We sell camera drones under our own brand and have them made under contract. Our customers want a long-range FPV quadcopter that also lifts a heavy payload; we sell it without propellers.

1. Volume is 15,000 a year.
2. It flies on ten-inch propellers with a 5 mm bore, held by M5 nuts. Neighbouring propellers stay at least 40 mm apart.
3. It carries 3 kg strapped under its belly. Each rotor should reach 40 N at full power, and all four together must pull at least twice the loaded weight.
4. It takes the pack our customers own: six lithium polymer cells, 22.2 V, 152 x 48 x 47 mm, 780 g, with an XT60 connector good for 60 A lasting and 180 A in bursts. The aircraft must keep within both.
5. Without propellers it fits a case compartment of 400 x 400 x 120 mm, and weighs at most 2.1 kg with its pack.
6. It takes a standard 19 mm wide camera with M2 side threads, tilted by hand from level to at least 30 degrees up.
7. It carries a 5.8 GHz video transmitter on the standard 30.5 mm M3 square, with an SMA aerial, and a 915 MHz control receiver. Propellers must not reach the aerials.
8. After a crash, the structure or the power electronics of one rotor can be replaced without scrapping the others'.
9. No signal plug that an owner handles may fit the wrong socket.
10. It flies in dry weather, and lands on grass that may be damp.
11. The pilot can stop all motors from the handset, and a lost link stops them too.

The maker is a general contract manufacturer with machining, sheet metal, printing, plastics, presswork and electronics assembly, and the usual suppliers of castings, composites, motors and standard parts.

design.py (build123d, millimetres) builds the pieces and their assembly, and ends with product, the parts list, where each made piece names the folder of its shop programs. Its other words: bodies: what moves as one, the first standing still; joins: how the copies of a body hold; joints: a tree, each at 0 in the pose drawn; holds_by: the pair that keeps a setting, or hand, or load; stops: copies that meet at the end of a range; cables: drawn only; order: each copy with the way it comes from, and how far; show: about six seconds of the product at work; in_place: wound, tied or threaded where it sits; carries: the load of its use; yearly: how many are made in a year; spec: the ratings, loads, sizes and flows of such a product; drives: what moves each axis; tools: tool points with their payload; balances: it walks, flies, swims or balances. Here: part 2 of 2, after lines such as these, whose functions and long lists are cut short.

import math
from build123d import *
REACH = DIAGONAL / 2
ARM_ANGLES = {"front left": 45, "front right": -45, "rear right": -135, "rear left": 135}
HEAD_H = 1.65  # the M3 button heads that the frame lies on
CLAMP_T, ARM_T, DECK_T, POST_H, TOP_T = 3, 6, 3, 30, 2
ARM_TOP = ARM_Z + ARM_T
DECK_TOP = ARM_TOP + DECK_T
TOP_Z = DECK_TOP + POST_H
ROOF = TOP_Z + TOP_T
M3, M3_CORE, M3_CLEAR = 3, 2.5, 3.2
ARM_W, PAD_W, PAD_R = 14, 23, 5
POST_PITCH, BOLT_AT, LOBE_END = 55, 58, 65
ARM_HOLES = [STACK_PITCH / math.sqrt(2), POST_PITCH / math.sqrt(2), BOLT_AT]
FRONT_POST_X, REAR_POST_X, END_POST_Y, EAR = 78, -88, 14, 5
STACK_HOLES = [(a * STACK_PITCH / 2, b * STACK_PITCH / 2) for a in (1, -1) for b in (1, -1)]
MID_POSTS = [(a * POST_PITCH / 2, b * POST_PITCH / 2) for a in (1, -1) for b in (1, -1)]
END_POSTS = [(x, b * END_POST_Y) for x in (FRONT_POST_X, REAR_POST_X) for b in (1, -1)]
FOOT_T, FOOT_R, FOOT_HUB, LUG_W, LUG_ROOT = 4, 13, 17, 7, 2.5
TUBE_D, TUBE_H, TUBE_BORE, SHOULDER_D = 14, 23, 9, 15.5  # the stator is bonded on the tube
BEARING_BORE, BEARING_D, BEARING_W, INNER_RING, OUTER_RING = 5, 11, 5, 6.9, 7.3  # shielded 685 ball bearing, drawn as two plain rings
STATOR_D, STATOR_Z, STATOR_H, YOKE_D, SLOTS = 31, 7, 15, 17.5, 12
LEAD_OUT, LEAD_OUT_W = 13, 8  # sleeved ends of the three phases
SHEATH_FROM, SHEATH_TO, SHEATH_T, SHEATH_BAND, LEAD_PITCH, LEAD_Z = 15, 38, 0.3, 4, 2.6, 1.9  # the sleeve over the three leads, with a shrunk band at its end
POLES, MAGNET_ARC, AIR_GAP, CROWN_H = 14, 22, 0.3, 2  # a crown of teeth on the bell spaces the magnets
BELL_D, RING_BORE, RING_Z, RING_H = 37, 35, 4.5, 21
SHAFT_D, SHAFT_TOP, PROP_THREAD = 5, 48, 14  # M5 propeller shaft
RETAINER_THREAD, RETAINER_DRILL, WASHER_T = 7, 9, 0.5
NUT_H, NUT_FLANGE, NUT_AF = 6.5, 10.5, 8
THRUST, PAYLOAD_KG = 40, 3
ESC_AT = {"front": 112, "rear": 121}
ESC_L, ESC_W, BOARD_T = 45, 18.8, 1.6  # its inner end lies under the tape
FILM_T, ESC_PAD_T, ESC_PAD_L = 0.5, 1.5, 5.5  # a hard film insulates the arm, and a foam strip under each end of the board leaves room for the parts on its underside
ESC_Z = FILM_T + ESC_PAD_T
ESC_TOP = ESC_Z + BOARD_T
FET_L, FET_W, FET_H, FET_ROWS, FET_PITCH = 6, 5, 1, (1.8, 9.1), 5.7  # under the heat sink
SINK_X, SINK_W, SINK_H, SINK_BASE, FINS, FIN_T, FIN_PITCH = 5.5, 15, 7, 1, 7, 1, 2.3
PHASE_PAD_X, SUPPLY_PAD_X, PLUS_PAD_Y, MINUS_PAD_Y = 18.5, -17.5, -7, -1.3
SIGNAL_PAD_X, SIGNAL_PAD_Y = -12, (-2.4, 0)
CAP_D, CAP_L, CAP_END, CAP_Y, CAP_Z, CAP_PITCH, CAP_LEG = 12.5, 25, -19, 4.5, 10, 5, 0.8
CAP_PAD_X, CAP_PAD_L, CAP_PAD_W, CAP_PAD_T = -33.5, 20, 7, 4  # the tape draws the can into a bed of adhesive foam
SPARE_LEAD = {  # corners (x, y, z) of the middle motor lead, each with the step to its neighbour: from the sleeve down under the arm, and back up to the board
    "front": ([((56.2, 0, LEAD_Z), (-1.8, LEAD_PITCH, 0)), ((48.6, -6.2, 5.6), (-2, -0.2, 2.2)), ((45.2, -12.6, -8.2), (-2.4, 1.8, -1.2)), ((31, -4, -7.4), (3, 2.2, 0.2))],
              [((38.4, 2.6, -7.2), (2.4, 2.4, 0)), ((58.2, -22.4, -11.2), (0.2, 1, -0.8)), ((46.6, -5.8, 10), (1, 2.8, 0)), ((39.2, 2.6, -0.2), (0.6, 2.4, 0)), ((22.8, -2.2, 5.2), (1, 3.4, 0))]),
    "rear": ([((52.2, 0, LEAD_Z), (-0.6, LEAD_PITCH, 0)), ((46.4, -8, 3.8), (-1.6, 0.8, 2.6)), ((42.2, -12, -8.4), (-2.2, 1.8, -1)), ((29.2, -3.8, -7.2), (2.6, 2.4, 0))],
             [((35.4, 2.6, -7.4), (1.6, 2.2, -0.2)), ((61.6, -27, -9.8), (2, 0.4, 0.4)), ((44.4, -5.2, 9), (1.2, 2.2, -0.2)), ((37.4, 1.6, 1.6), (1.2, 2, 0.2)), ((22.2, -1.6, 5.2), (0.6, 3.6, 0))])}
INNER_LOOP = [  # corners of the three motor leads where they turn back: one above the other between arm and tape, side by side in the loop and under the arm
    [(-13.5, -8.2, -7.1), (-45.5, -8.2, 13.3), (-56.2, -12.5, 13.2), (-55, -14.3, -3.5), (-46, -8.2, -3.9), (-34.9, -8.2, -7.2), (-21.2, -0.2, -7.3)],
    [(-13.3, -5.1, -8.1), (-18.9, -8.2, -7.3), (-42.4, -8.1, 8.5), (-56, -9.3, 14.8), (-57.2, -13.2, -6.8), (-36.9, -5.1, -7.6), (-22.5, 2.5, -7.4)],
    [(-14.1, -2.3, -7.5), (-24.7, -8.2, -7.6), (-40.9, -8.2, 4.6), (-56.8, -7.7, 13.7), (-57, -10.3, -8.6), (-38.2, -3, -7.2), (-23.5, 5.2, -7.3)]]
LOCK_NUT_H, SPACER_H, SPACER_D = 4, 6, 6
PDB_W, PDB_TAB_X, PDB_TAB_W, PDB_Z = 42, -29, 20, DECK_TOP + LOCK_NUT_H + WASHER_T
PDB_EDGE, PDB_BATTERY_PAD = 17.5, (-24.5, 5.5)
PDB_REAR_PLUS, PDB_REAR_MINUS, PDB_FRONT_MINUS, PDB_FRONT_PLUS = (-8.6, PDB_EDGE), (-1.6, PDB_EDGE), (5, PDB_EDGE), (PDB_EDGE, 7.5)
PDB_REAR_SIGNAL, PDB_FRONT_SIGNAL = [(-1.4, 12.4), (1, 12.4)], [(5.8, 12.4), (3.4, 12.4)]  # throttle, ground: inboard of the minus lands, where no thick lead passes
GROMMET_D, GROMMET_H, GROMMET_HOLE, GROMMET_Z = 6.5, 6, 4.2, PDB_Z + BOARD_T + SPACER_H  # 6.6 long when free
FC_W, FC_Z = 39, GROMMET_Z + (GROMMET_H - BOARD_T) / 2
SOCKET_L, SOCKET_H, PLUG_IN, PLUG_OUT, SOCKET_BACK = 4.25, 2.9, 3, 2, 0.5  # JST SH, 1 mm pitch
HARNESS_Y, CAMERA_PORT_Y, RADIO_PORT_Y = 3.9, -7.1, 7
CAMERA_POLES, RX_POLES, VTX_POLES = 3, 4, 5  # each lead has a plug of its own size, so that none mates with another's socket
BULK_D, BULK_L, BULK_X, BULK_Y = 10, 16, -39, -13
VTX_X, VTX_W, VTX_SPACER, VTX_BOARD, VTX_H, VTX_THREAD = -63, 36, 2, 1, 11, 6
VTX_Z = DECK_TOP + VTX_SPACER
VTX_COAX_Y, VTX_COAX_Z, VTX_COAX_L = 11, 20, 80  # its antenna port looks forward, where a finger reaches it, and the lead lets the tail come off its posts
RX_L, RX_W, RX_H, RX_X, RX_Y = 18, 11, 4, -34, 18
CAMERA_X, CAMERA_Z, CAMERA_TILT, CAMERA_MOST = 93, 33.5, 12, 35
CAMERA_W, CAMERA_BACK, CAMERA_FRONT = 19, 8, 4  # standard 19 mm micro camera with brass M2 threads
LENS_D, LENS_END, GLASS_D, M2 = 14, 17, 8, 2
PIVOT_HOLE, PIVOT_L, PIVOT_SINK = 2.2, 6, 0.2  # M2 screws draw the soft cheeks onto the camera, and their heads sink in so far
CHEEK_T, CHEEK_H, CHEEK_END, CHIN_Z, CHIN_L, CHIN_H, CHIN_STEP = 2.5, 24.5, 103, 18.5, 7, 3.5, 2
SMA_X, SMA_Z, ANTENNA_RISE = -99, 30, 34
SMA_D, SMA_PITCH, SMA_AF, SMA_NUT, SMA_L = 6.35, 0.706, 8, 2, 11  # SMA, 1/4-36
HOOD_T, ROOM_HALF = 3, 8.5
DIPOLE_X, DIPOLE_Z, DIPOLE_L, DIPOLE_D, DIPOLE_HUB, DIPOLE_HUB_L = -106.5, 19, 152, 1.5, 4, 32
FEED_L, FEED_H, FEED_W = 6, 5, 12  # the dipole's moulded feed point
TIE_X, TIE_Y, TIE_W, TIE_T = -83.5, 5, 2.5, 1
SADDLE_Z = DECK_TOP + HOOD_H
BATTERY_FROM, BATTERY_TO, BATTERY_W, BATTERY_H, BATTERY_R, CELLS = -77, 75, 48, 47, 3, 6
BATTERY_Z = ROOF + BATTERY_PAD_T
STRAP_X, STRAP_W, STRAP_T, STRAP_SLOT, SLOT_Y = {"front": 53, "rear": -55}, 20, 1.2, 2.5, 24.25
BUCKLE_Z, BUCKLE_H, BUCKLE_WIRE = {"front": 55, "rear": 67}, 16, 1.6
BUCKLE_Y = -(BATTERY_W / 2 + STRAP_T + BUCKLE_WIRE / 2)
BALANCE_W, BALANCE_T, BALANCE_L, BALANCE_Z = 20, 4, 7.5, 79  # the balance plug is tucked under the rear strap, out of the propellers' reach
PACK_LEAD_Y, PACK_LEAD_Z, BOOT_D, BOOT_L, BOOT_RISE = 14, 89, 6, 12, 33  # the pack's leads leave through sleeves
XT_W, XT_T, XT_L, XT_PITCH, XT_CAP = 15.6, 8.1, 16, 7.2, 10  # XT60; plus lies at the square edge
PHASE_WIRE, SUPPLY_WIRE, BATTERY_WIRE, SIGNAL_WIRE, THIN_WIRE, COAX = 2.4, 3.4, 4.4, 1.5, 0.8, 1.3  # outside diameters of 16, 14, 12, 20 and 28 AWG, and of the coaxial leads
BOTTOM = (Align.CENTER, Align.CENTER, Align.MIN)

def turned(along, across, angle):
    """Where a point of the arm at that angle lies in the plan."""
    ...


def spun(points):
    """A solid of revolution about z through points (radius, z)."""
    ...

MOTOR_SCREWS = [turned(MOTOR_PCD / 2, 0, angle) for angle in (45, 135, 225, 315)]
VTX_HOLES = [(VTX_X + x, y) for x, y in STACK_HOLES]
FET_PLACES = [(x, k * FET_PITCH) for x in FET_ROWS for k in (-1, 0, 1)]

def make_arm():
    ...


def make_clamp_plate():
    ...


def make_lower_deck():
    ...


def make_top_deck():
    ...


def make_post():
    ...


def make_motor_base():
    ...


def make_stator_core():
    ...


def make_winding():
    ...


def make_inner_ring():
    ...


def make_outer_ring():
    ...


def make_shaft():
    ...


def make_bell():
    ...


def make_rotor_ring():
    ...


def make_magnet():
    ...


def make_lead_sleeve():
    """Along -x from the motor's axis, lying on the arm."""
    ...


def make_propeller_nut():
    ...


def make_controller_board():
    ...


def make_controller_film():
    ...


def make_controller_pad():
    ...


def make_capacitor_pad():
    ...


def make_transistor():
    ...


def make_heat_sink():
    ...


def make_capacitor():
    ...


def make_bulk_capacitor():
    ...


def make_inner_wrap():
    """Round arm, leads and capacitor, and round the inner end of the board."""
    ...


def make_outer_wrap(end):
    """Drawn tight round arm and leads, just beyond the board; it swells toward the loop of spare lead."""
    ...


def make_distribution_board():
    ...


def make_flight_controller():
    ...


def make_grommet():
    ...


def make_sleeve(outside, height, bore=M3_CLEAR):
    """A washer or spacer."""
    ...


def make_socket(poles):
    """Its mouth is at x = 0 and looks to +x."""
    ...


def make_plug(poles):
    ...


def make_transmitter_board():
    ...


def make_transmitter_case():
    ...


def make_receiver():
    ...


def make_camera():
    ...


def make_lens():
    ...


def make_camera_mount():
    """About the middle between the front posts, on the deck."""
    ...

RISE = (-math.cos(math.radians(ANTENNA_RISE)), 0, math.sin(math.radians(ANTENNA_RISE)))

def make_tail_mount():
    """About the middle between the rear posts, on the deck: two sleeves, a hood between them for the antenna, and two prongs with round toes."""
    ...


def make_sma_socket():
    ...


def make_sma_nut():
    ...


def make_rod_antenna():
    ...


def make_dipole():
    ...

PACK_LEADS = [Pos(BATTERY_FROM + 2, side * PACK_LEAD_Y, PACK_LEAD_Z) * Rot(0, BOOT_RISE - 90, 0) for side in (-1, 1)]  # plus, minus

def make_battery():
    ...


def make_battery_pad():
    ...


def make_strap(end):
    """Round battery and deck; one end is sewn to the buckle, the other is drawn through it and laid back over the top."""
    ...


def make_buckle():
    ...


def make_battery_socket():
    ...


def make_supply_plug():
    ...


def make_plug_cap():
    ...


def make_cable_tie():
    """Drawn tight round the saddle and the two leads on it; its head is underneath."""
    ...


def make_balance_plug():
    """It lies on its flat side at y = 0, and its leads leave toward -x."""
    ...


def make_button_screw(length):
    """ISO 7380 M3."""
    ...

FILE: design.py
def make_cap_screw(size, length, head, key):
    """ISO 4762."""
    r, edge = size / 2, size / 10
    blank = spun([(0, -length), (r - edge, -length), (r, edge - length), (r, 0), (head / 2, 0), (head / 2, size - edge), (head / 2 - edge, size), (0, size)])
    with BuildPart() as screw:
        add(blank)
        with BuildSketch(Plane.XY.offset(size)):
            RegularPolygon(key / 2, 6, major_radius=False)
        extrude(amount=-0.55 * size, mode=Mode.SUBTRACT)
    return screw.part


def make_lock_nut():
    """ISO 10511 M3."""
    collar = spun([(0, 0), (2.6, 0), (2.6, LOCK_NUT_H - 0.5), (2.2, LOCK_NUT_H), (0, LOCK_NUT_H)])
    with BuildPart() as nut:
        with BuildSketch():
            RegularPolygon(2.75, 6, major_radius=False)
        extrude(amount=2.4)
        add(collar)
        Cylinder(M3 / 2, LOCK_NUT_H, align=BOTTOM, mode=Mode.SUBTRACT)
    return nut.part


# Where things stand
UNDER = Rot(180, 0, 0)
ARMS = [Pos(0, 0, ARM_TOP) * Rot(0, 0, angle) for angle in ARM_ANGLES.values()]
MOTORS = [arm * Pos(REACH, 0, 0) for arm in ARMS]
ESC_SEATS = [arm * Pos(ESC_AT[name.split()[0]], 0, 0) for arm, name in zip(ARMS, ARM_ANGLES)]
CAMERA = Pos(CAMERA_X, 0, CAMERA_Z) * Rot(0, -CAMERA_TILT, 0)
CHEEK_SEATS = [CAMERA * Pos(0, side * (CAMERA_W / 2 + CHEEK_T), 0) * Rot(-side * 90, 0, 0) for side in (1, -1)]
SMA = Location(Plane((SMA_X, 0, SMA_Z), x_dir=(0, 1, 0), z_dir=RISE))
HARNESS_PORTS = [Pos(PDB_W / 2 - SOCKET_BACK, HARNESS_Y, PDB_Z) * UNDER, Pos(FC_W / 2 - SOCKET_BACK, HARNESS_Y, FC_Z + BOARD_T)]
CAMERA_PORT = Pos(FC_W / 2 - SOCKET_BACK, CAMERA_PORT_Y, FC_Z + BOARD_T)
VTX_PORT, RX_PORT = [Pos(SOCKET_BACK - FC_W / 2, side * RADIO_PORT_Y, FC_Z + BOARD_T) * Rot(0, 0, 180) for side in (-1, 1)]
SUPPLY_PLUG = Pos(-115, 0, 62) * Rot(0, -48, 0) * Rot(0, 0, 210)
BATTERY_SOCKET = Pos(-139, 6, 35) * Rot(0, 0, 118) * UNDER
BALANCE_PLUG = Pos(STRAP_X["rear"] - BALANCE_L / 2, BATTERY_W / 2, BALANCE_Z)
BULK = Pos(BULK_X, BULK_Y + BULK_L / 2, DECK_TOP + BULK_D / 2) * Rot(90, 0, 0)

if __name__ == "__main__":
    arm, post, base, core, winding = make_arm(), make_post(), make_motor_base(), make_stator_core(), make_winding()
    inner_ring, outer_ring, shaft, bell, rotor_ring, magnet = make_inner_ring(), make_outer_ring(), make_shaft(), make_bell(), make_rotor_ring(), make_magnet()
    propeller_nut, lock_nut, washer = make_propeller_nut(), make_lock_nut(), make_sleeve(7, WASHER_T)
    motor_screw, camera_screw = make_cap_screw(M3, 10, 5.5, 2.5), make_cap_screw(M2, PIVOT_L, 3.8, 1.5)
    screw = {length: make_button_screw(length) for length in (6, 10, 18, 20, 35)}
    board, pad, transistor, sink, capacitor = make_controller_board(), make_controller_pad(), make_transistor(), make_heat_sink(), make_capacitor()
    film, capacitor_pad, lead_sleeve = make_controller_film(), make_capacitor_pad(), make_lead_sleeve()
    inner_wrap, outer_wrap, rear_outer_wrap = make_inner_wrap(), make_outer_wrap("front"), make_outer_wrap("rear")
    grommet, buckle = make_grommet(), make_buckle()
    stack_spacer, transmitter_spacer = make_sleeve(SPACER_D, SPACER_H), make_sleeve(SPACER_D, VTX_SPACER)
    harness_socket, harness_plug, signal_socket, signal_plug = make_socket(10), make_plug(10), make_socket(RX_POLES), make_plug(RX_POLES)
    bearings = [motor * Pos(0, 0, z) for motor in MOTORS for z in (0, TUBE_H - BEARING_W)]
    bolts = [turned(BOLT_AT, 0, angle) for angle in ARM_ANGLES.values()]
    assembly = Compound(children=[
        Pos(0, 0, HEAD_H) * make_clamp_plate(),  # Clamp plate-1
        *[place * Pos(0, 0, -ARM_T) * arm for place in ARMS],  # Arm
        Pos(0, 0, ARM_TOP) * make_lower_deck(),  # Lower deck-1
        Pos(0, 0, TOP_Z) * make_top_deck(),  # Top deck-1
        *[Pos(x, y, DECK_TOP) * post for x, y in MID_POSTS + END_POSTS],  # Post
        *[Pos(x, y, HEAD_H) * UNDER * screw[35] for x, y in STACK_HOLES],  # Stack screw
        *[Pos(x, y, HEAD_H) * UNDER * screw[20] for x, y in MID_POSTS],  # Root screw
        *[Pos(x, y, HEAD_H) * UNDER * screw[18] for x, y in bolts],  # Arm bolt
        *[Pos(x, y, DECK_TOP) * lock_nut for x, y in bolts + STACK_HOLES],  # Lock nut
        *[Pos(x, y, ARM_TOP) * UNDER * screw[10] for x, y in END_POSTS],  # Post screw
        *[Pos(x, y, ROOF) * screw[10] for x, y in MID_POSTS + END_POSTS],  # Deck screw
        *[motor * base for motor in MOTORS],  # Motor base
        *[motor * Pos(x, y, -ARM_T) * UNDER * motor_screw for motor in MOTORS for x, y in MOTOR_SCREWS],  # Motor screw
        *[motor * Pos(0, 0, STATOR_Z) * core for motor in MOTORS],  # Stator core
        *[motor * Pos(0, 0, STATOR_Z) * winding for motor in MOTORS],  # Winding
        *[place * outer_ring for place in bearings],  # Bearing outer ring
        *[place * inner_ring for place in bearings],  # Bearing inner ring
        *[motor * shaft for motor in MOTORS],  # Shaft
        *[motor * bell for motor in MOTORS],  # Bell
        *[motor * Pos(0, 0, RING_Z) * rotor_ring for motor in MOTORS],  # Rotor ring
        *[motor * Pos(0, 0, STATOR_Z) * Rot(0, 0, k * 360 / POLES) * magnet for motor in MOTORS for k in range(POLES)],  # Magnet
        *[motor * Pos(0, 0, -WASHER_T) * washer for motor in MOTORS],  # Thrust washer
        *[motor * Pos(0, 0, -WASHER_T) * UNDER * screw[6] for motor in MOTORS],  # Retainer screw
        MOTORS[0] * Pos(0, 0, SHAFT_TOP - NUT_H) * propeller_nut,  # Bright propeller nut-1
        *[motor * Pos(0, 0, SHAFT_TOP - NUT_H) * propeller_nut for motor in MOTORS[1:]],  # Propeller nut
        *[motor * lead_sleeve for motor in MOTORS],  # Lead sleeve
        *[seat * film for seat in ESC_SEATS],  # Controller film
        *[seat * Pos(side * (ESC_L - ESC_PAD_L) / 2, 0, FILM_T) * pad for seat in ESC_SEATS for side in (-1, 1)],  # Controller pad
        *[seat * Pos(CAP_PAD_X, (ARM_W - CAP_PAD_W) / 2, 0) * capacitor_pad for seat in ESC_SEATS],  # Capacitor pad
        *[seat * Pos(0, 0, ESC_Z) * board for seat in ESC_SEATS],  # Controller board
        *[seat * Pos(x, y, ESC_TOP) * transistor for seat in ESC_SEATS for x, y in FET_PLACES],  # Transistor
        *[seat * Pos(SINK_X, 0, ESC_TOP + FET_H) * sink for seat in ESC_SEATS],  # Heat sink
        *[seat * Pos(CAP_END, CAP_Y, CAP_Z) * capacitor for seat in ESC_SEATS],  # Capacitor
        *[seat * inner_wrap for seat in ESC_SEATS],  # Inner wrap
        *[seat * outer_wrap for seat in ESC_SEATS[:2]],  # Outer wrap
        *[seat * rear_outer_wrap for seat in ESC_SEATS[2:]],  # Rear outer wrap
        *[Pos(x, y, PDB_Z - WASHER_T) * washer for x, y in STACK_HOLES],  # Insulating washer
        Pos(0, 0, PDB_Z) * make_distribution_board(),  # Distribution board-1
        BULK * make_bulk_capacitor(),  # Bulk capacitor-1
        *[Pos(x, y, PDB_Z + BOARD_T) * stack_spacer for x, y in STACK_HOLES],  # Stack spacer
        *[Pos(x, y, GROMMET_Z) * grommet for x, y in STACK_HOLES],  # Grommet
        Pos(0, 0, FC_Z) * make_flight_controller(),  # Flight controller-1
        *[Pos(x, y, GROMMET_Z + GROMMET_H) * lock_nut for x, y in STACK_HOLES],  # Stack nut
        *[port * harness_socket for port in HARNESS_PORTS],  # Harness socket
        *[port * harness_plug for port in HARNESS_PORTS],  # Harness plug
        RX_PORT * signal_socket,  # Signal socket-1
        RX_PORT * signal_plug,  # Signal plug-1
        CAMERA_PORT * make_socket(CAMERA_POLES),  # Camera socket-1
        CAMERA_PORT * make_plug(CAMERA_POLES),  # Camera plug-1
        VTX_PORT * make_socket(VTX_POLES),  # Transmitter socket-1
        VTX_PORT * make_plug(VTX_POLES),  # Transmitter plug-1
        *[Pos(x, y, DECK_TOP) * transmitter_spacer for x, y in VTX_HOLES],  # Transmitter spacer
        Pos(VTX_X, 0, VTX_Z) * make_transmitter_board(),  # Transmitter board-1
        Pos(VTX_X, 0, VTX_Z + VTX_BOARD) * make_transmitter_case(),  # Transmitter case-1
        *[Pos(x, y, ARM_TOP) * UNDER * screw[10] for x, y in VTX_HOLES],  # Transmitter screw
        Pos(RX_X, RX_Y, TOP_Z) * make_receiver(),  # Receiver-1
        Pos(FRONT_POST_X, 0, DECK_TOP) * make_camera_mount(),  # Camera mount-1
        CAMERA * make_camera(),  # Camera-1
        CAMERA * Pos(LENS_END - 1.5, 0, 0) * Rot(0, 90, 0) * make_lens(),  # Lens-1
        *[seat * Pos(0, 0, -PIVOT_SINK) * camera_screw for seat in CHEEK_SEATS],  # Camera screw
        Pos(REAR_POST_X, 0, DECK_TOP) * make_tail_mount(),  # Tail mount-1
        SMA * Pos(0, 0, -HOOD_T) * make_sma_socket(),  # Antenna socket-1
        SMA * make_sma_nut(),  # Antenna nut-1
        SMA * Pos(0, 0, SMA_NUT) * make_rod_antenna(),  # Rod antenna-1
        Pos(DIPOLE_X, 0, DIPOLE_Z) * Rot(90, 0, 0) * make_dipole(),  # Dipole-1
        Pos(0, 0, ROOF) * make_battery_pad(),  # Battery pad-1
        Pos(0, 0, BATTERY_Z) * make_battery(),  # Battery-1
        Pos(STRAP_X["front"], 0, 0) * make_strap("front"),  # Front strap-1
        Pos(STRAP_X["rear"], 0, 0) * make_strap("rear"),  # Rear strap-1
        *[Pos(STRAP_X[end], BUCKLE_Y, BUCKLE_Z[end]) * buckle for end in STRAP_X],  # Buckle
        BATTERY_SOCKET * make_battery_socket(),  # Battery socket-1
        BALANCE_PLUG * make_balance_plug(),  # Balance plug-1
        SUPPLY_PLUG * make_supply_plug(),  # Supply plug-1
        SUPPLY_PLUG * make_plug_cap(),  # Plug cap-1
        Pos(TIE_X, 0, SADDLE_Z - HOOD_T) * make_cable_tie(),  # Cable tie-1
    ])


def lead(diameter, colour, corners, ends_on="frame", bend=3.2):
    """A wire laid through corners, each rounded to a radius of so many diameters."""
    points = [Vector(corner) for corner in corners]
    ways = [(b - a).normalized() for a, b in zip(points, points[1:])]
    stations = [(points[0], ways[0])]
    for corner, before, after in zip(points[1:], ways, ways[1:]):
        tangent = diameter * max(bend * math.tan(math.radians(before.get_angle(after)) / 2), 0.8)
        for station in ((corner - before * tangent, before), (corner + after * tangent, after)):
            if (station[0] - stations[-1][0]).dot(station[1]) > 0.5:
                stations.append(station)
    if (points[-1] - stations[-1][0]).dot(ways[-1]) < 0.5:
        stations.pop()
    through = [["frame", [round(v, 2) for v in at], [round(v, 3) for v in way]] for at, way in stations + [(points[-1], ways[-1])]]
    through[-1][0] = ends_on
    return {"d": diameter, "finish": f"{WIRE_COLOURS[colour]} plastic", "through": through}


def on(place, *points):
    """Points of a placed thing, in the product's frame."""
    return [(place * Pos(*point)).position for point in points]


WIRE_COLOURS = {"black": "#1a1a1a", "red": "#dc5420", "white": "#eeeeee", "yellow": "#e0c830", "orange": "#e88a2a", "grey": "#8a8a8a"}


def phase_leads(name, seat, motor):
    """From the winding along the arm; the spare length runs round its edge, under it and back, and over the top to the pads."""
    low, pad, (down, up) = -ARM_T - PHASE_WIRE / 2 - 0.1, ESC_TOP + PHASE_WIRE / 2, SPARE_LEAD[name.split()[0]]
    beside = lambda rows, k: [Vector(at) + Vector(step) * k for at, step in rows]
    return [lead(PHASE_WIRE, "black", [
        *on(motor, (-LEAD_OUT, LEAD_PITCH * k, LEAD_Z)),
        *on(seat, *beside(down, k), (2, PHASE_WIRE * k - 4, low), *INNER_LOOP[k + 1],
            (0, PHASE_WIRE * k + 3.2, low), (20, PHASE_WIRE * k + 3.4, low - 0.2), *beside(up, k), (PHASE_PAD_X, FET_PITCH * k, pad))]) for k in (-1, 0, 1)]


def supply_leads(name, arm, seat):
    """Plus, minus, throttle and its ground, from the distribution board past the post and through the inner wrap."""
    end, side = name.split()[0], 1 if "left" in name else -1
    outer = side if end == "front" else -side  # the side of the post that looks away from the body
    pad = lambda at, wire: (at[0], side * at[1], PDB_Z + BOARD_T + wire / 2)
    post, level = ARM_HOLES[1], PDB_Z + BOARD_T + SUPPLY_WIRE / 2 - ARM_TOP
    plus, minus, signals, by = (PDB_FRONT_PLUS, PDB_FRONT_MINUS, PDB_FRONT_SIGNAL, -outer) if end == "front" else (PDB_REAR_PLUS, PDB_REAR_MINUS, PDB_REAR_SIGNAL, outer)
    height, over = ESC_TOP + SUPPLY_WIRE / 2, PDB_Z + BOARD_T + SUPPLY_WIRE + 1.2
    lift = lambda k, x, y: [(x + 2, side * (y - 2.6 + 1.5 * k), over), (19, side * (9.8 + 1.5 * k), over)] if end == "front" else [(x - 3, side * (y + 3), over)]  # clear of the stack's spacer
    return [
        lead(SUPPLY_WIRE, "red", [pad(plus, SUPPLY_WIRE), *on(arm, (post + 2, 5.6 * by, level + 0.6)), *on(seat, (-46, -5.2, 11.5), (-33, -5.8, 11), (-24, PLUS_PAD_Y, height), (SUPPLY_PAD_X, PLUS_PAD_Y, height))]),
        lead(SUPPLY_WIRE, "black", [pad(minus, SUPPLY_WIRE), *on(arm, (post - 10, 10.5 * outer, level + 0.2), (post + 3, 6 * outer, 7.4), (BOLT_AT - 2, 6 * (outer if end == "rear" else -1), 5.4)),
                                    *on(seat, (-46, -3.2, height), (-26, -3.2, height), (SUPPLY_PAD_X + 2, MINUS_PAD_Y, height))]),
        *[lead(SIGNAL_WIRE, colour, [pad(at, SIGNAL_WIRE), *lift(k, *at),
                                     *on(arm, (post - 9, (7.5 - 1.6 * k) * by, level + 3.4), (post + 3, (6 - 1.5 * k) * by, level + 3.4)),
                                     *on(seat, (-48, 1.5 * k - 4.5, 14.8), (-21, 1.5 * k - 4.5, 14.8), (-15, 1.6 * k - 3.8, 11), (SIGNAL_PAD_X, y, ESC_TOP + SIGNAL_WIRE / 2))])
          for k, (colour, at, y) in enumerate(zip(("white", "black"), signals, SIGNAL_PAD_Y))]]


def plug_wire(port, offset, run):
    """Where a wire leaves a plug, and a point straight on from there."""
    return on(port, (PLUG_OUT, offset, SOCKET_H / 2), (PLUG_OUT + run, offset, SOCKET_H / 2))


def body_leads():
    top, tab_x, tab_y = BATTERY_Z + BATTERY_H, *PDB_BATTERY_PAD
    pad_z = PDB_Z + BOARD_T + BATTERY_WIRE / 2
    poles, tied = (("red", 1), ("black", -1)), BATTERY_WIRE / 2
    over_fins, port_x = VTX_Z + VTX_BOARD + VTX_H + 2, VTX_X + VTX_W / 2
    return [
        lead(BATTERY_WIRE, "red", [*on(PACK_LEADS[0], (0, 0, BOOT_L), (0, 0, BOOT_L + 9)), (-134, 5, top - 6), (-138.5, 9, 55), *on(BATTERY_SOCKET, (-XT_PITCH / 2, 0, -6), (-XT_PITCH / 2, 0, 0))], bend=4.5),
        lead(BATTERY_WIRE, "black", [*on(PACK_LEADS[1], (0, 0, BOOT_L), (0, 0, BOOT_L + 9)), (-138, 12, top - 13), (-141, 13, 55), *on(BATTERY_SOCKET, (XT_PITCH / 2, 0, -6), (XT_PITCH / 2, 0, 0))], bend=4.5),
        *[lead(1.3, "red" if k == -CELLS / 2 else "black", [(BATTERY_FROM, -12, 63 + 1.3 * k), (-83, -10, 63 + 1.3 * k), (-105, 14, 68 + 1.4 * k), (-91, BATTERY_W / 2 + 2, 70 + 1.6 * k),
                                                            *on(BALANCE_PLUG, (-12, BALANCE_T / 2, 2.5 * k), (0, BALANCE_T / 2, 2.5 * k))]) for k in range(-CELLS // 2, CELLS // 2 + 1)],
        *[lead(BATTERY_WIRE, colour, [(tab_x, side * tab_y, pad_z), (-30, side * tab_y, pad_z), (-50, tied * side, SADDLE_Z + tied - 2), (TIE_X + 9, tied * side, SADDLE_Z + tied), (TIE_X - 7, tied * side, SADDLE_Z + tied),
                                      *on(SUPPLY_PLUG, (-2.6 * side, 0, -XT_CAP - 5), (-2.6 * side, 0, -XT_CAP))]) for colour, side in poles],
        *[lead(1, colour, [*on(BULK, (-2.5 * side, 0, 0), (-2.5 * side, 0, -6 - 2 * side)), (-30.5, 0.5 + side * 3, PDB_Z + BOARD_T + 1), (tab_x - 2.5, side * 3, PDB_Z + BOARD_T + 0.5)]) for colour, side in poles],
        *[lead(THIN_WIRE, colour, [*plug_wire(HARNESS_PORTS[0], 4.5 - k, 14), (50 + k % 3, HARNESS_Y + k - 6.5, 23), *plug_wire(HARNESS_PORTS[1], k - 4.5, 22)[::-1]])
          for k, colour in enumerate(("black", "red", "orange", "yellow", "white", "white", "white", "white", "grey", "black"))],
        *[lead(THIN_WIRE, colour, [*plug_wire(CAMERA_PORT, k - (CAMERA_POLES - 1) / 2, 8), (48, k - 6, 37), (62, k - 3, 28), *on(CAMERA, (-CAMERA_BACK - 9, k - 1, 3), (-CAMERA_BACK, k - 1, 3))], "camera")
          for k, colour in enumerate(("red", "black", "yellow"))],
        *[lead(THIN_WIRE, colour, [*plug_wire(VTX_PORT, k - (VTX_POLES - 1) / 2, 4), (-33, -12 - k, 33), (-39, -10 - k, 26), (VTX_X + VTX_W / 2, -10 - k, 25.5)]) for k, colour in enumerate(("red", "black", "yellow", "white"))],
        *[lead(THIN_WIRE, colour, [*plug_wire(RX_PORT, k - (RX_POLES - 1) / 2, 9), (-32, 9 - k, 39), (-15, 10 - k, TOP_Z - 3), (-15, RX_Y + 1.5 - k, TOP_Z - RX_H / 2), (RX_X + RX_L / 2, RX_Y + 1.5 - k, TOP_Z - RX_H / 2)])
          for k, colour in enumerate(("red", "black", "yellow", "white"))],
        lead(COAX, "black", [*on(SMA, (0, 0, -HOOD_T - 6), (0, 0, -HOOD_T - 10.5)), (-83.5, -5, over_fins), (-74, -5, over_fins), (-52, VTX_COAX_Y, over_fins),
                             (port_x + 10, VTX_COAX_Y, over_fins), (port_x + 10, VTX_COAX_Y, VTX_COAX_Z), (port_x, VTX_COAX_Y, VTX_COAX_Z)]),
        lead(COAX, "grey", [(DIPOLE_X + FEED_L / 2, 0, DIPOLE_Z), (-92, 0, DIPOLE_Z), (-85.5, 4.5, 23), (-83, 5, 30), (-70, 5, 30), (-58, RX_Y, 38), (-47, RX_Y, TOP_Z - RX_H / 2), (RX_X - RX_L / 2, RX_Y, TOP_Z - RX_H / 2)])]


def copies(name, first, last=None):
    return [f"{name}-{n}" for n in range(first, (last or first) + 1)]


def share(name, each, n):
    """The copies of a piece that belong to the n-th arm."""
    return copies(name, each * (n - 1) + 1, each * n)


def put(names, way=(0, 0, 1), travel=30):
    return {"put": [names] if isinstance(names, str) else names, "from": list(way), "travel": travel}


def thread(diameter, pitch, start, end, male=False):
    return {"male": male, "d": diameter, "pitch": pitch, "from": list(start), "to": list(end)}


def bought(name, finish, material, grams, **more):
    return {"bought": name, "finish": finish, "material": material, "grams": grams, **more}


FOUR, DOWN = (1, 2, 3, 4), (0, 0, -1)
ROTORS = [f"{name} rotor" for name in ARM_ANGLES]
OUTER_WRAPS = copies("Outer wrap", 1, 2) + copies("Rear outer wrap", 1, 2)
FC_SOCKETS = ["Harness socket-2", "Signal socket-1", "Camera socket-1", "Transmitter socket-1"]
PROPELLER_NUTS = ["Bright propeller nut-1", *copies("Propeller nut", 1, 3)]

MOTOR, STRAP = "brushless outrunner motor 3115, 900 KV, 25.2 V 58 A, M5 shaft, balanced, with three sleeved leads", "hook-and-loop battery strap 20 x 260 with steel buckle"
TRANSMITTER, CAMERA_UNIT = "video transmitter 5.8 GHz, 12 V 5 W, with heat sink, leads and MMCX socket", "FPV camera 19 x 19, 5 V 0.6 W, with lens and lead"
XT_PLUG, TAPE, TIE = "XT60H plug with cap, 60 A, 180 A peak", "PVC insulating tape, wound", "cable tie 2.5 x 100"
ROTOR_PARTS = [[f"Shaft-{n}", f"Bell-{n}", f"Rotor ring-{n}", *share("Magnet", POLES, n), *share("Bearing inner ring", 2, n), f"Thrust washer-{n}", f"Retainer screw-{n}"] for n in FOUR]
STATOR_PARTS = [[f"Motor base-{n}", f"Stator core-{n}", f"Winding-{n}", *share("Bearing outer ring", 2, n), f"Lead sleeve-{n}"] for n in FOUR]

product = {
    "name": "Ten-inch FPV quadcopter with arm-mounted speed controllers",
    "yearly": 15000,
    "pieces": {
        "Clamp plate": {"folder": "clamp_plate", "material": "aluminium 6061-T6", "finish": "aluminium"},
        "Arm": {"folder": "arm", "material": "aluminium 7075-T6", "finish": "aluminium"},
        "Lower deck": {"folder": "lower_deck", "material": "aluminium 6061-T6", "finish": "aluminium"},
        "Top deck": {"folder": "top_deck", "material": "aluminium 6061-T6", "finish": "aluminium"},
        "Controller board": {"folder": "controller_board", "material": "FR4", "finish": "black plastic"},  # here and on the other boards: black solder mask
        "Controller pad": {"folder": "controller_pad", "material": "foam", "finish": "black foam"},
        "Controller film": {"folder": "controller_film", "material": "PET", "finish": "black plastic"},
        "Capacitor pad": {"folder": "capacitor_pad", "material": "foam", "finish": "black foam"},
        "Distribution board": {"folder": "distribution_board", "material": "FR4", "finish": "black plastic"},
        "Flight controller": {"folder": "flight_controller", "material": "FR4", "finish": "black plastic"},
        "Camera mount": {"folder": "camera_mount", "material": "TPU", "finish": "black plastic"},
        "Tail mount": {"folder": "tail_mount", "material": "TPU", "finish": "#e0661c plastic"},
        "Battery pad": {"folder": "battery_pad", "material": "rubber EPDM", "finish": "black rubber"},
        "Post": bought("aluminium round spacer M3 x 30, threaded, outside 6", "black anodised", "aluminium", 1.82, threads=[thread(M3, 0.5, (0, 0, 0), (0, 0, POST_H))]),
        "Stack screw": {"bought": "ISO7380 M3x35", "finish": "stainless steel"},
        "Root screw": {"bought": "ISO7380 M3x20", "finish": "stainless steel"},
        "Arm bolt": {"bought": "ISO7380 M3x18", "finish": "stainless steel"},
        "Post screw": {"bought": "ISO7380 M3x10", "finish": "stainless steel"},
        "Deck screw": {"bought": "ISO7380 M3x10", "finish": "blackened steel"},
        "Motor screw": {"bought": "ISO4762 M3x10", "finish": "blackened steel"},
        "Transmitter screw": {"bought": "ISO7380 M3x10", "finish": "stainless steel"},
        "Camera screw": {"bought": "ISO4762 M2x6", "finish": "blackened steel"},
        "Lock nut": {"bought": "ISO10511 M3"},
        "Stack nut": {"bought": "ISO10511 M3"},
        "Insulating washer": {"bought": "NYLON M3"},
        "Motor base": bought(MOTOR, "black anodised", "aluminium", 6.7, threads=[thread(M3, 0.5, (x, y, 0), (x, y, FOOT_T)) for x, y in MOTOR_SCREWS]),
        "Stator core": bought(MOTOR, "dark grey paint", "electrical steel", 36),
        "Winding": bought(MOTOR, "#4a2a1a paint", "enamelled copper", 26),  # each coil drawn as one solid
        "Lead sleeve": bought(MOTOR, "black rubber", "polyolefin", 0.2, flexible=True),
        "Bearing outer ring": bought(MOTOR, "steel", "steel", 1.3),
        "Bearing inner ring": bought(MOTOR, "steel", "steel", 0.6),
        "Shaft": bought(MOTOR, "stainless steel", "stainless steel", 7.2, threads=[thread(SHAFT_D, 0.8, (0, 0, SHAFT_TOP), (0, 0, SHAFT_TOP - PROP_THREAD), male=True)]),
        "Bell": bought(MOTOR, "black anodised", "aluminium", 6),
        "Rotor ring": bought(MOTOR, "black paint", "steel", 18.6),
        "Magnet": bought(MOTOR, "nickel", "neodymium", 1.2),
        "Thrust washer": bought(MOTOR, "brass", "brass", 0.1),
        "Retainer screw": bought(MOTOR, "blackened steel", "steel", 0.5),
        "Propeller nut": bought("flanged nylon-insert lock nut M5, black", "blackened steel", "steel", 2, threads=[thread(SHAFT_D, 0.8, (0, 0, 0), (0, 0, NUT_H))]),
        "Bright propeller nut": bought("flanged nylon-insert lock nut M5, zinc plated", "zinc steel", "steel", 2, threads=[thread(SHAFT_D, 0.8, (0, 0, 0), (0, 0, NUT_H))]),
        "Transistor": bought("MOSFET CSD18509Q5B, 40 V 100 A, 5 x 6", "black plastic", "epoxy on copper", 0.1),
        "Heat sink": bought("heat sink 15 x 15 x 7, seven fins, black anodised", "black anodised", "aluminium", 2.3),
        "Capacitor": bought("electrolytic capacitor 1000 uF 35 V, low ESR, 12.5 x 25", "black plastic", "aluminium", 4.5),
        "Bulk capacitor": bought("electrolytic capacitor 470 uF 35 V, low ESR, 10 x 16", "#46566e plastic", "aluminium", 2),
        "Inner wrap": bought(TAPE, "black rubber", "PVC", 1, flexible=True),
        "Outer wrap": bought(TAPE, "black rubber", "PVC", 0.6, flexible=True),
        "Rear outer wrap": bought(TAPE, "black rubber", "PVC", 0.7, flexible=True),
        "Stack spacer": bought("round spacer M3 x 6, bore 3.2, outside 6, nylon", "black plastic", "PA6", 0.14),
        "Transmitter spacer": bought("round spacer M3 x 2, bore 3.2, outside 6, nylon", "black plastic", "PA6", 0.05),
        "Grommet": bought("silicone damping grommet M3 x 6.6 for a 4.2 mm hole", "#e0661c rubber", "silicone", 0.2),
        "Harness socket": bought("JST SH socket, 10 poles, 1 A", "white plastic", "PA6 and tinned brass", 0.2),
        "Harness plug": bought("JST SH plug, 10 poles, 1 A", "white plastic", "PA6 and tinned brass", 0.1),
        "Signal socket": bought(f"JST SH socket, {RX_POLES} poles, 1 A", "white plastic", "PA6 and tinned brass", 0.1),
        "Signal plug": bought(f"JST SH plug, {RX_POLES} poles, 1 A", "white plastic", "PA6 and tinned brass", 0.05),
        "Camera socket": bought(f"JST SH socket, {CAMERA_POLES} poles, 1 A", "white plastic", "PA6 and tinned brass", 0.08),
        "Camera plug": bought(f"JST SH plug, {CAMERA_POLES} poles, 1 A", "white plastic", "PA6 and tinned brass", 0.04),
        "Transmitter socket": bought(f"JST SH socket, {VTX_POLES} poles, 1 A", "white plastic", "PA6 and tinned brass", 0.12),
        "Transmitter plug": bought(f"JST SH plug, {VTX_POLES} poles, 1 A", "white plastic", "PA6 and tinned brass", 0.06),
        "Transmitter board": bought(TRANSMITTER, "#b5402e plastic", "FR4", 5),
        "Transmitter case": bought(TRANSMITTER, "black anodised", "aluminium", 16, threads=[thread(M3, 0.5, (x, y, 0), (x, y, VTX_THREAD)) for x, y in STACK_HOLES]),
        "Receiver": bought("radio receiver 915 MHz with U.FL socket, 5 V 0.3 W, in a sleeve", "black plastic", "FR4", 1.5),
        "Camera": bought(CAMERA_UNIT, "black plastic", "ABS", 8.5, threads=[thread(M2, 0.4, (0, side * CAMERA_W / 2, 0), (0, side * (CAMERA_W / 2 - 4.5), 0)) for side in (1, -1)]),
        "Lens": bought(CAMERA_UNIT, "clear", "glass", 0.2),
        "Antenna socket": bought(f"SMA bulkhead socket with coaxial lead, {VTX_COAX_L} mm, and MMCX plug", "gold", "brass", 3, threads=[thread(SMA_D, SMA_PITCH, (0, 0, 0), (0, 0, SMA_L), male=True)]),
        "Antenna nut": bought("SMA panel nut 1/4-36", "gold", "brass", 0.4, threads=[thread(SMA_D, SMA_PITCH, (0, 0, 0), (0, 0, SMA_NUT))]),
        "Rod antenna": bought("rod antenna 5.8 GHz, 108 mm, SMA", "black plastic", "TPE on brass", 8, threads=[thread(SMA_D, SMA_PITCH, (0, 0, 0), (0, 0, SMA_L - HOOD_T - SMA_NUT))]),
        "Dipole": bought("T dipole antenna 915 MHz with coaxial lead and U.FL plug", "black plastic", "TPE on steel wire", 3.5),
        "Battery": bought("lithium polymer battery pack 6S, 22.2 V 6500 mAh, 60 C, with leads", "#d9d9de plastic", "lithium polymer cells", 780),
        "Front strap": bought(STRAP, "black fabric", "webbing", 4, flexible=True),
        "Rear strap": bought(STRAP, "black fabric", "webbing", 4, flexible=True),
        "Buckle": bought(STRAP, "chrome", "steel", 1.2),
        "Battery socket": bought("XT60 socket, 60 A, 180 A peak", "#e8c832 plastic", "PA6 and brass", 3.5),
        "Balance plug": bought("JST XH balance plug, 7 poles", "white plastic", "PA6 and tinned brass", 0.6),
        "Supply plug": bought(XT_PLUG, "#e8c832 plastic", "PA6 and brass", 3.5),
        "Cable tie": bought(TIE, "black plastic", "PA66", 0.15, flexible=True),
        "Plug cap": bought(XT_PLUG, "dark grey plastic", "PA6", 0.6),
    },
    "bodies": {
        "frame": ["Lower deck-1"],
        **{rotor: [*parts, nut] for rotor, parts, nut in zip(ROTORS, ROTOR_PARTS, PROPELLER_NUTS)},
        "camera": ["Camera-1", "Lens-1", *copies("Camera screw", 1, 2)],
    },
    "joins": [
        *[join for n in FOUR for join in (
            *[[screw, f"Motor base-{n}", "glue"] for screw in share("Motor screw", 4, n)],  # thread lock that a key undoes
            *[[part, f"Controller board-{n}", "solder"] for part in (*share("Transistor", 6, n), f"Capacitor-{n}")],
            *[[f"Heat sink-{n}", part, "glue"] for part in share("Transistor", 6, n)],
            *[[f"{upper}-{n}", f"{lower}-{n}", "glue"] for upper, lower in (
                ("Controller film", "Arm"), ("Capacitor pad", "Arm"), ("Capacitor", "Capacitor pad"))],  # self-adhesive, and peeled off
            *[[pad, f"{held}-{n}", "glue"] for pad in share("Controller pad", 2, n) for held in ("Controller film", "Controller board")],
            *[[f"Inner wrap-{n}", f"{held}-{n}", "glue"] for held in ("Arm", "Controller board")], [OUTER_WRAPS[n - 1], f"Arm-{n}", "glue"])],  # turns of adhesive tape, each drawn as one sleeve
        *[[f"{screw}-{n}", f"Post-{first + n}", "glue"] for screw, first, count in (("Root screw", 0, 4), ("Post screw", 4, 4), ("Deck screw", 0, 8)) for n in range(1, count + 1)],  # thread lock
        *[[screw, "Transmitter case-1", "glue"] for screw in copies("Transmitter screw", 1, 4)],  # thread lock
        *[[screw, "Camera-1", "glue"] for screw in copies("Camera screw", 1, 2)],  # thread lock
        ["Harness socket-1", "Distribution board-1", "solder"],
        *[[socket, "Flight controller-1", "solder"] for socket in FC_SOCKETS],
        *[[f"{kind} plug-{n}", f"{kind} socket-{n}", "press"] for kind, count in (("Harness", 2), ("Signal", 1), ("Camera", 1), ("Transmitter", 1)) for n in range(1, count + 1)],  # plugs held by friction and pulled by hand
        ["Bulk capacitor-1", "Lower deck-1", "glue"], ["Receiver-1", "Top deck-1", "glue"], ["Battery pad-1", "Top deck-1", "glue"],  # double-sided tape
        *[[mount, post, "press"] for mount, first in (("Camera mount-1", 5), ("Tail mount-1", 7)) for post in copies("Post", first, first + 1)],
        ["Dipole-1", "Tail mount-1", "snap"], ["Cable tie-1", "Tail mount-1", "tie"],
        ["Front strap-1", "Battery-1", "tie"], ["Rear strap-1", "Battery-1", "tie"], ["Rear strap-1", "Balance plug-1", "tie"],  # drawn tight through the buckle and closed by hook and loop
    ],
    "joints": [
        *[{"name": rotor, "type": "hinge", "on": "frame", "moves": rotor, "at": list(motor.position), "axis": [0, 0, 1]} for rotor, motor in zip(ROTORS, MOTORS)],
        {"name": "camera tilt", "type": "hinge", "on": "frame", "moves": "camera", "at": [CAMERA_X, 0, CAMERA_Z], "axis": [0, -1, 0], "range": [-CAMERA_TILT, CAMERA_MOST - CAMERA_TILT],
         "holds_by": ["Camera screw-1", "Camera mount-1"]},  # both screws press alike
    ],
    "stops": [{"joint": "camera tilt", "at": at, "between": ["Camera-1", "Camera mount-1"]} for at in (-CAMERA_TILT, CAMERA_MOST - CAMERA_TILT)],
    # 900 rpm a volt is 0.0106 N m an ampere: 24 A lasting, 58 A peak, and 20,000 rpm unloaded at 22.2 V.
    # The propellers are off, and their lock nuts parked on the studs. A ten-inch one is clamped between seat and nut, and gives 40 N at the peak; hovering with the payload takes 12 N and 17 A.
    "drives": [{"joint": rotor, "by": [f"Stator core-{n}", f"Rotor ring-{n}"], "rated": 0.25, "peak": 0.61, "speed": 120000} for n, rotor in zip(FOUR, ROTORS)],
    "tools": [{"on": "Clamp plate-1", "at": [0, 0, HEAD_H], "payload_kg": PAYLOAD_KG}],  # strapped through the braces' slots
    "balances": True,
    # Battery rail: the 6S pack, 22.2 V (25.2 V full, 19.8 V empty), through the XT60 pair (60 A, 180 A peak) and 12 AWG leads to the distribution board, which bears four times the motors' currents.
    # The controllers step the voltage down, so the pack gives less current than the motors take. At 24 A a motor and its propeller run on 12 V: 4 x 24 x 12 / 22.2 = 52 A from the pack, 58 A when it is empty.
    # Each controller reads its own shunt and holds its motor to 58 A. The flight controller reads the pack's shunt and holds the sum to the plug's 180 A:
    # with all four at once that is 53 A on 18.6 V, 4 x 53 x 18.6 / 22.2 = 178 A from the pack, and 146 N, three times the weight with the payload.
    # After ten seconds it eases the pack down to the plug's lasting 60 A; hovering with the payload takes about 31 A.
    # As on such aircraft, pack and motor circuits have no fuse or cut-out, which would drop it from the air: the pilot is warned at 3.3 V a cell. The converters have a 2 A fuse.
    # Each motor: its own 65 A controller (75 A for 10 s), by three 16 AWG leads; the controller has a 14 AWG pair and a 20 AWG throttle pair from the distribution board.
    # Rotor position is read from the idle phase and braking is electrical, so there is no encoder or brake lead.
    # 5 V rail, 1 A, from the distribution board: flight controller (harness), and from there camera (three-pole plug) and receiver (four-pole signal plug).
    # 12 V rail, 1 A, from the distribution board: video transmitter (harness, then its five-pole plug). 3.3 V rails: a regulator on each controller and on the flight controller.
    # Sensors: current shunt, read to 254 A, and voltage divider (harness); inertial sensor and barometer on the flight controller; a shunt, read to 100 A, and a thermistor on each controller.
    # Stopping: the disarm switch and the lost-link failsafe cut the four throttles; the XT60 pair, drawn apart as it is on the ground, cuts all power.
    "cables": [
        *[cable for name, seat, motor in zip(ARM_ANGLES, ESC_SEATS, MOTORS) for cable in phase_leads(name, seat, motor)],
        *[cable for name, arm, seat in zip(ARM_ANGLES, ARMS, ESC_SEATS) for cable in supply_leads(name, arm, seat)],
        *body_leads(),
    ],
    "order": [
        {"put": ["Clamp plate-1"]},
        put(copies("Stack screw", 1, 4) + copies("Root screw", 1, 4) + copies("Arm bolt", 1, 4), DOWN, 40),  # the plate is laid on their heads, and they stand as pilots for arms and deck
        *[put(f"Arm-{n}", travel=35) for n in FOUR],
        {"group": "deck", "steps": [{"put": ["Lower deck-1"]}, put(copies("Post screw", 1, 4), DOWN, 15), put(copies("Post", 5, 8), travel=10)]},
        put("@deck"),
        put(copies("Lock nut", 1, 8)),
        put(copies("Post", 1, 4)),
        *[step for n, stator, rotor in zip(FOUR, STATOR_PARTS, ROTOR_PARTS) for step in (put(stator + rotor, travel=10), put(share("Motor screw", 4, n), DOWN, 15))],
        put(PROPELLER_NUTS, travel=10),
        put(copies("Controller film", 1, 4) + copies("Capacitor pad", 1, 4), travel=10),
        put(copies("Controller pad", 1, 8), travel=10),
        *[step for n in FOUR for step in (
            {"group": f"controller {n}", "steps": [{"put": [f"Controller board-{n}"]}, put(share("Transistor", 6, n), travel=10), put(f"Capacitor-{n}", travel=10)]},
            put(f"@controller {n}", travel=20))],
        put(copies("Transmitter spacer", 1, 4), travel=10),
        put(["Transmitter board-1", "Transmitter case-1"]),
        put(copies("Transmitter screw", 1, 4), DOWN, 15),
        put(copies("Insulating washer", 1, 4)),
        {"group": "distribution", "steps": [{"put": ["Distribution board-1"]}, put("Harness socket-1", DOWN, 10), put("Harness plug-1", (1, 0, 0), 5)]},
        put("@distribution"),
        put("Bulk capacitor-1"),
        put(copies("Heat sink", 1, 4), travel=10),  # after the leads are soldered, so that the iron has room
        {"put": copies("Inner wrap", 1, 4) + OUTER_WRAPS, "in_place": "wound"},
        put(copies("Stack spacer", 1, 4)),
        {"group": "flight controller", "steps": [{"put": ["Flight controller-1"]}, put(FC_SOCKETS, travel=10), put(copies("Grommet", 1, 4), travel=10)]},  # the sockets are soldered on with the other parts
        put("@flight controller", travel=20),
        put(copies("Stack nut", 1, 4), travel=10),
        put("Harness plug-2", (1, 0, 0), 5),
        put(["Signal plug-1", "Transmitter plug-1"], (-1, 0, 0), 5),
        {"group": "nose", "steps": [{"put": ["Camera mount-1"]}, put(["Camera-1", "Lens-1"]), put("Camera screw-1", (0, 1, 0), 10), put("Camera screw-2", (0, -1, 0), 10)]},
        put("@nose", travel=35),
        put("Camera plug-1", (1, 0, 0), 5),  # its lead reaches once the nose is down
        {"group": "tail", "steps": [{"put": ["Tail mount-1"]}, put("Dipole-1", travel=20),
                                    put("Antenna socket-1", [-v for v in RISE], 20), put("Antenna nut-1", RISE, 10)]},
        put("@tail", travel=35),  # then its coaxial lead is plugged into the transmitter
        put("Rod antenna-1", RISE, 10),
        put(["Supply plug-1", "Plug cap-1"]),  # it hangs on its lead, and all leads are soldered before the top deck goes on
        {"put": ["Cable tie-1"], "in_place": "tied"},
        {"group": "lid", "steps": [{"put": ["Top deck-1"]}, put("Receiver-1", DOWN, 10), put("Battery pad-1", travel=10)]},
        put("@lid", travel=20),
        put(copies("Deck screw", 1, 8), travel=15),
        put("Battery-1"),
        put(["Battery socket-1", "Balance plug-1"], (0, 1, 0)),  # both come with the pack, on its leads
        {"put": ["Front strap-1", "Buckle-1"], "in_place": "threaded"},
        {"put": ["Rear strap-1", "Buckle-2"], "in_place": "threaded"},
    ],
    "show": [
        {"move": {"camera tilt": CAMERA_MOST - CAMERA_TILT}, "seconds": 1},
        {"move": {rotor: 360 * way for rotor, way in zip(ROTORS, (-1, 1, -1, 1))}, "seconds": 1.5},
        {"move": {rotor: 2160 * way for rotor, way in zip(ROTORS, (-1, 1, -1, 1))}, "seconds": 2.5, "steady": True},
        {"move": {"camera tilt": 0}, "seconds": 1},
    ],
    "carries": [{"on": ["Clamp plate-1"], "newtons": 10 * PAYLOAD_KG}],  # the payload
    "spec": {"grams": 1850,
             "volts": 22.2, "loads": [{"on": base, "newtons": THRUST, "way": [0, 0, 1]} for base in copies("Motor base", 1, 4)]},  # full thrust
}
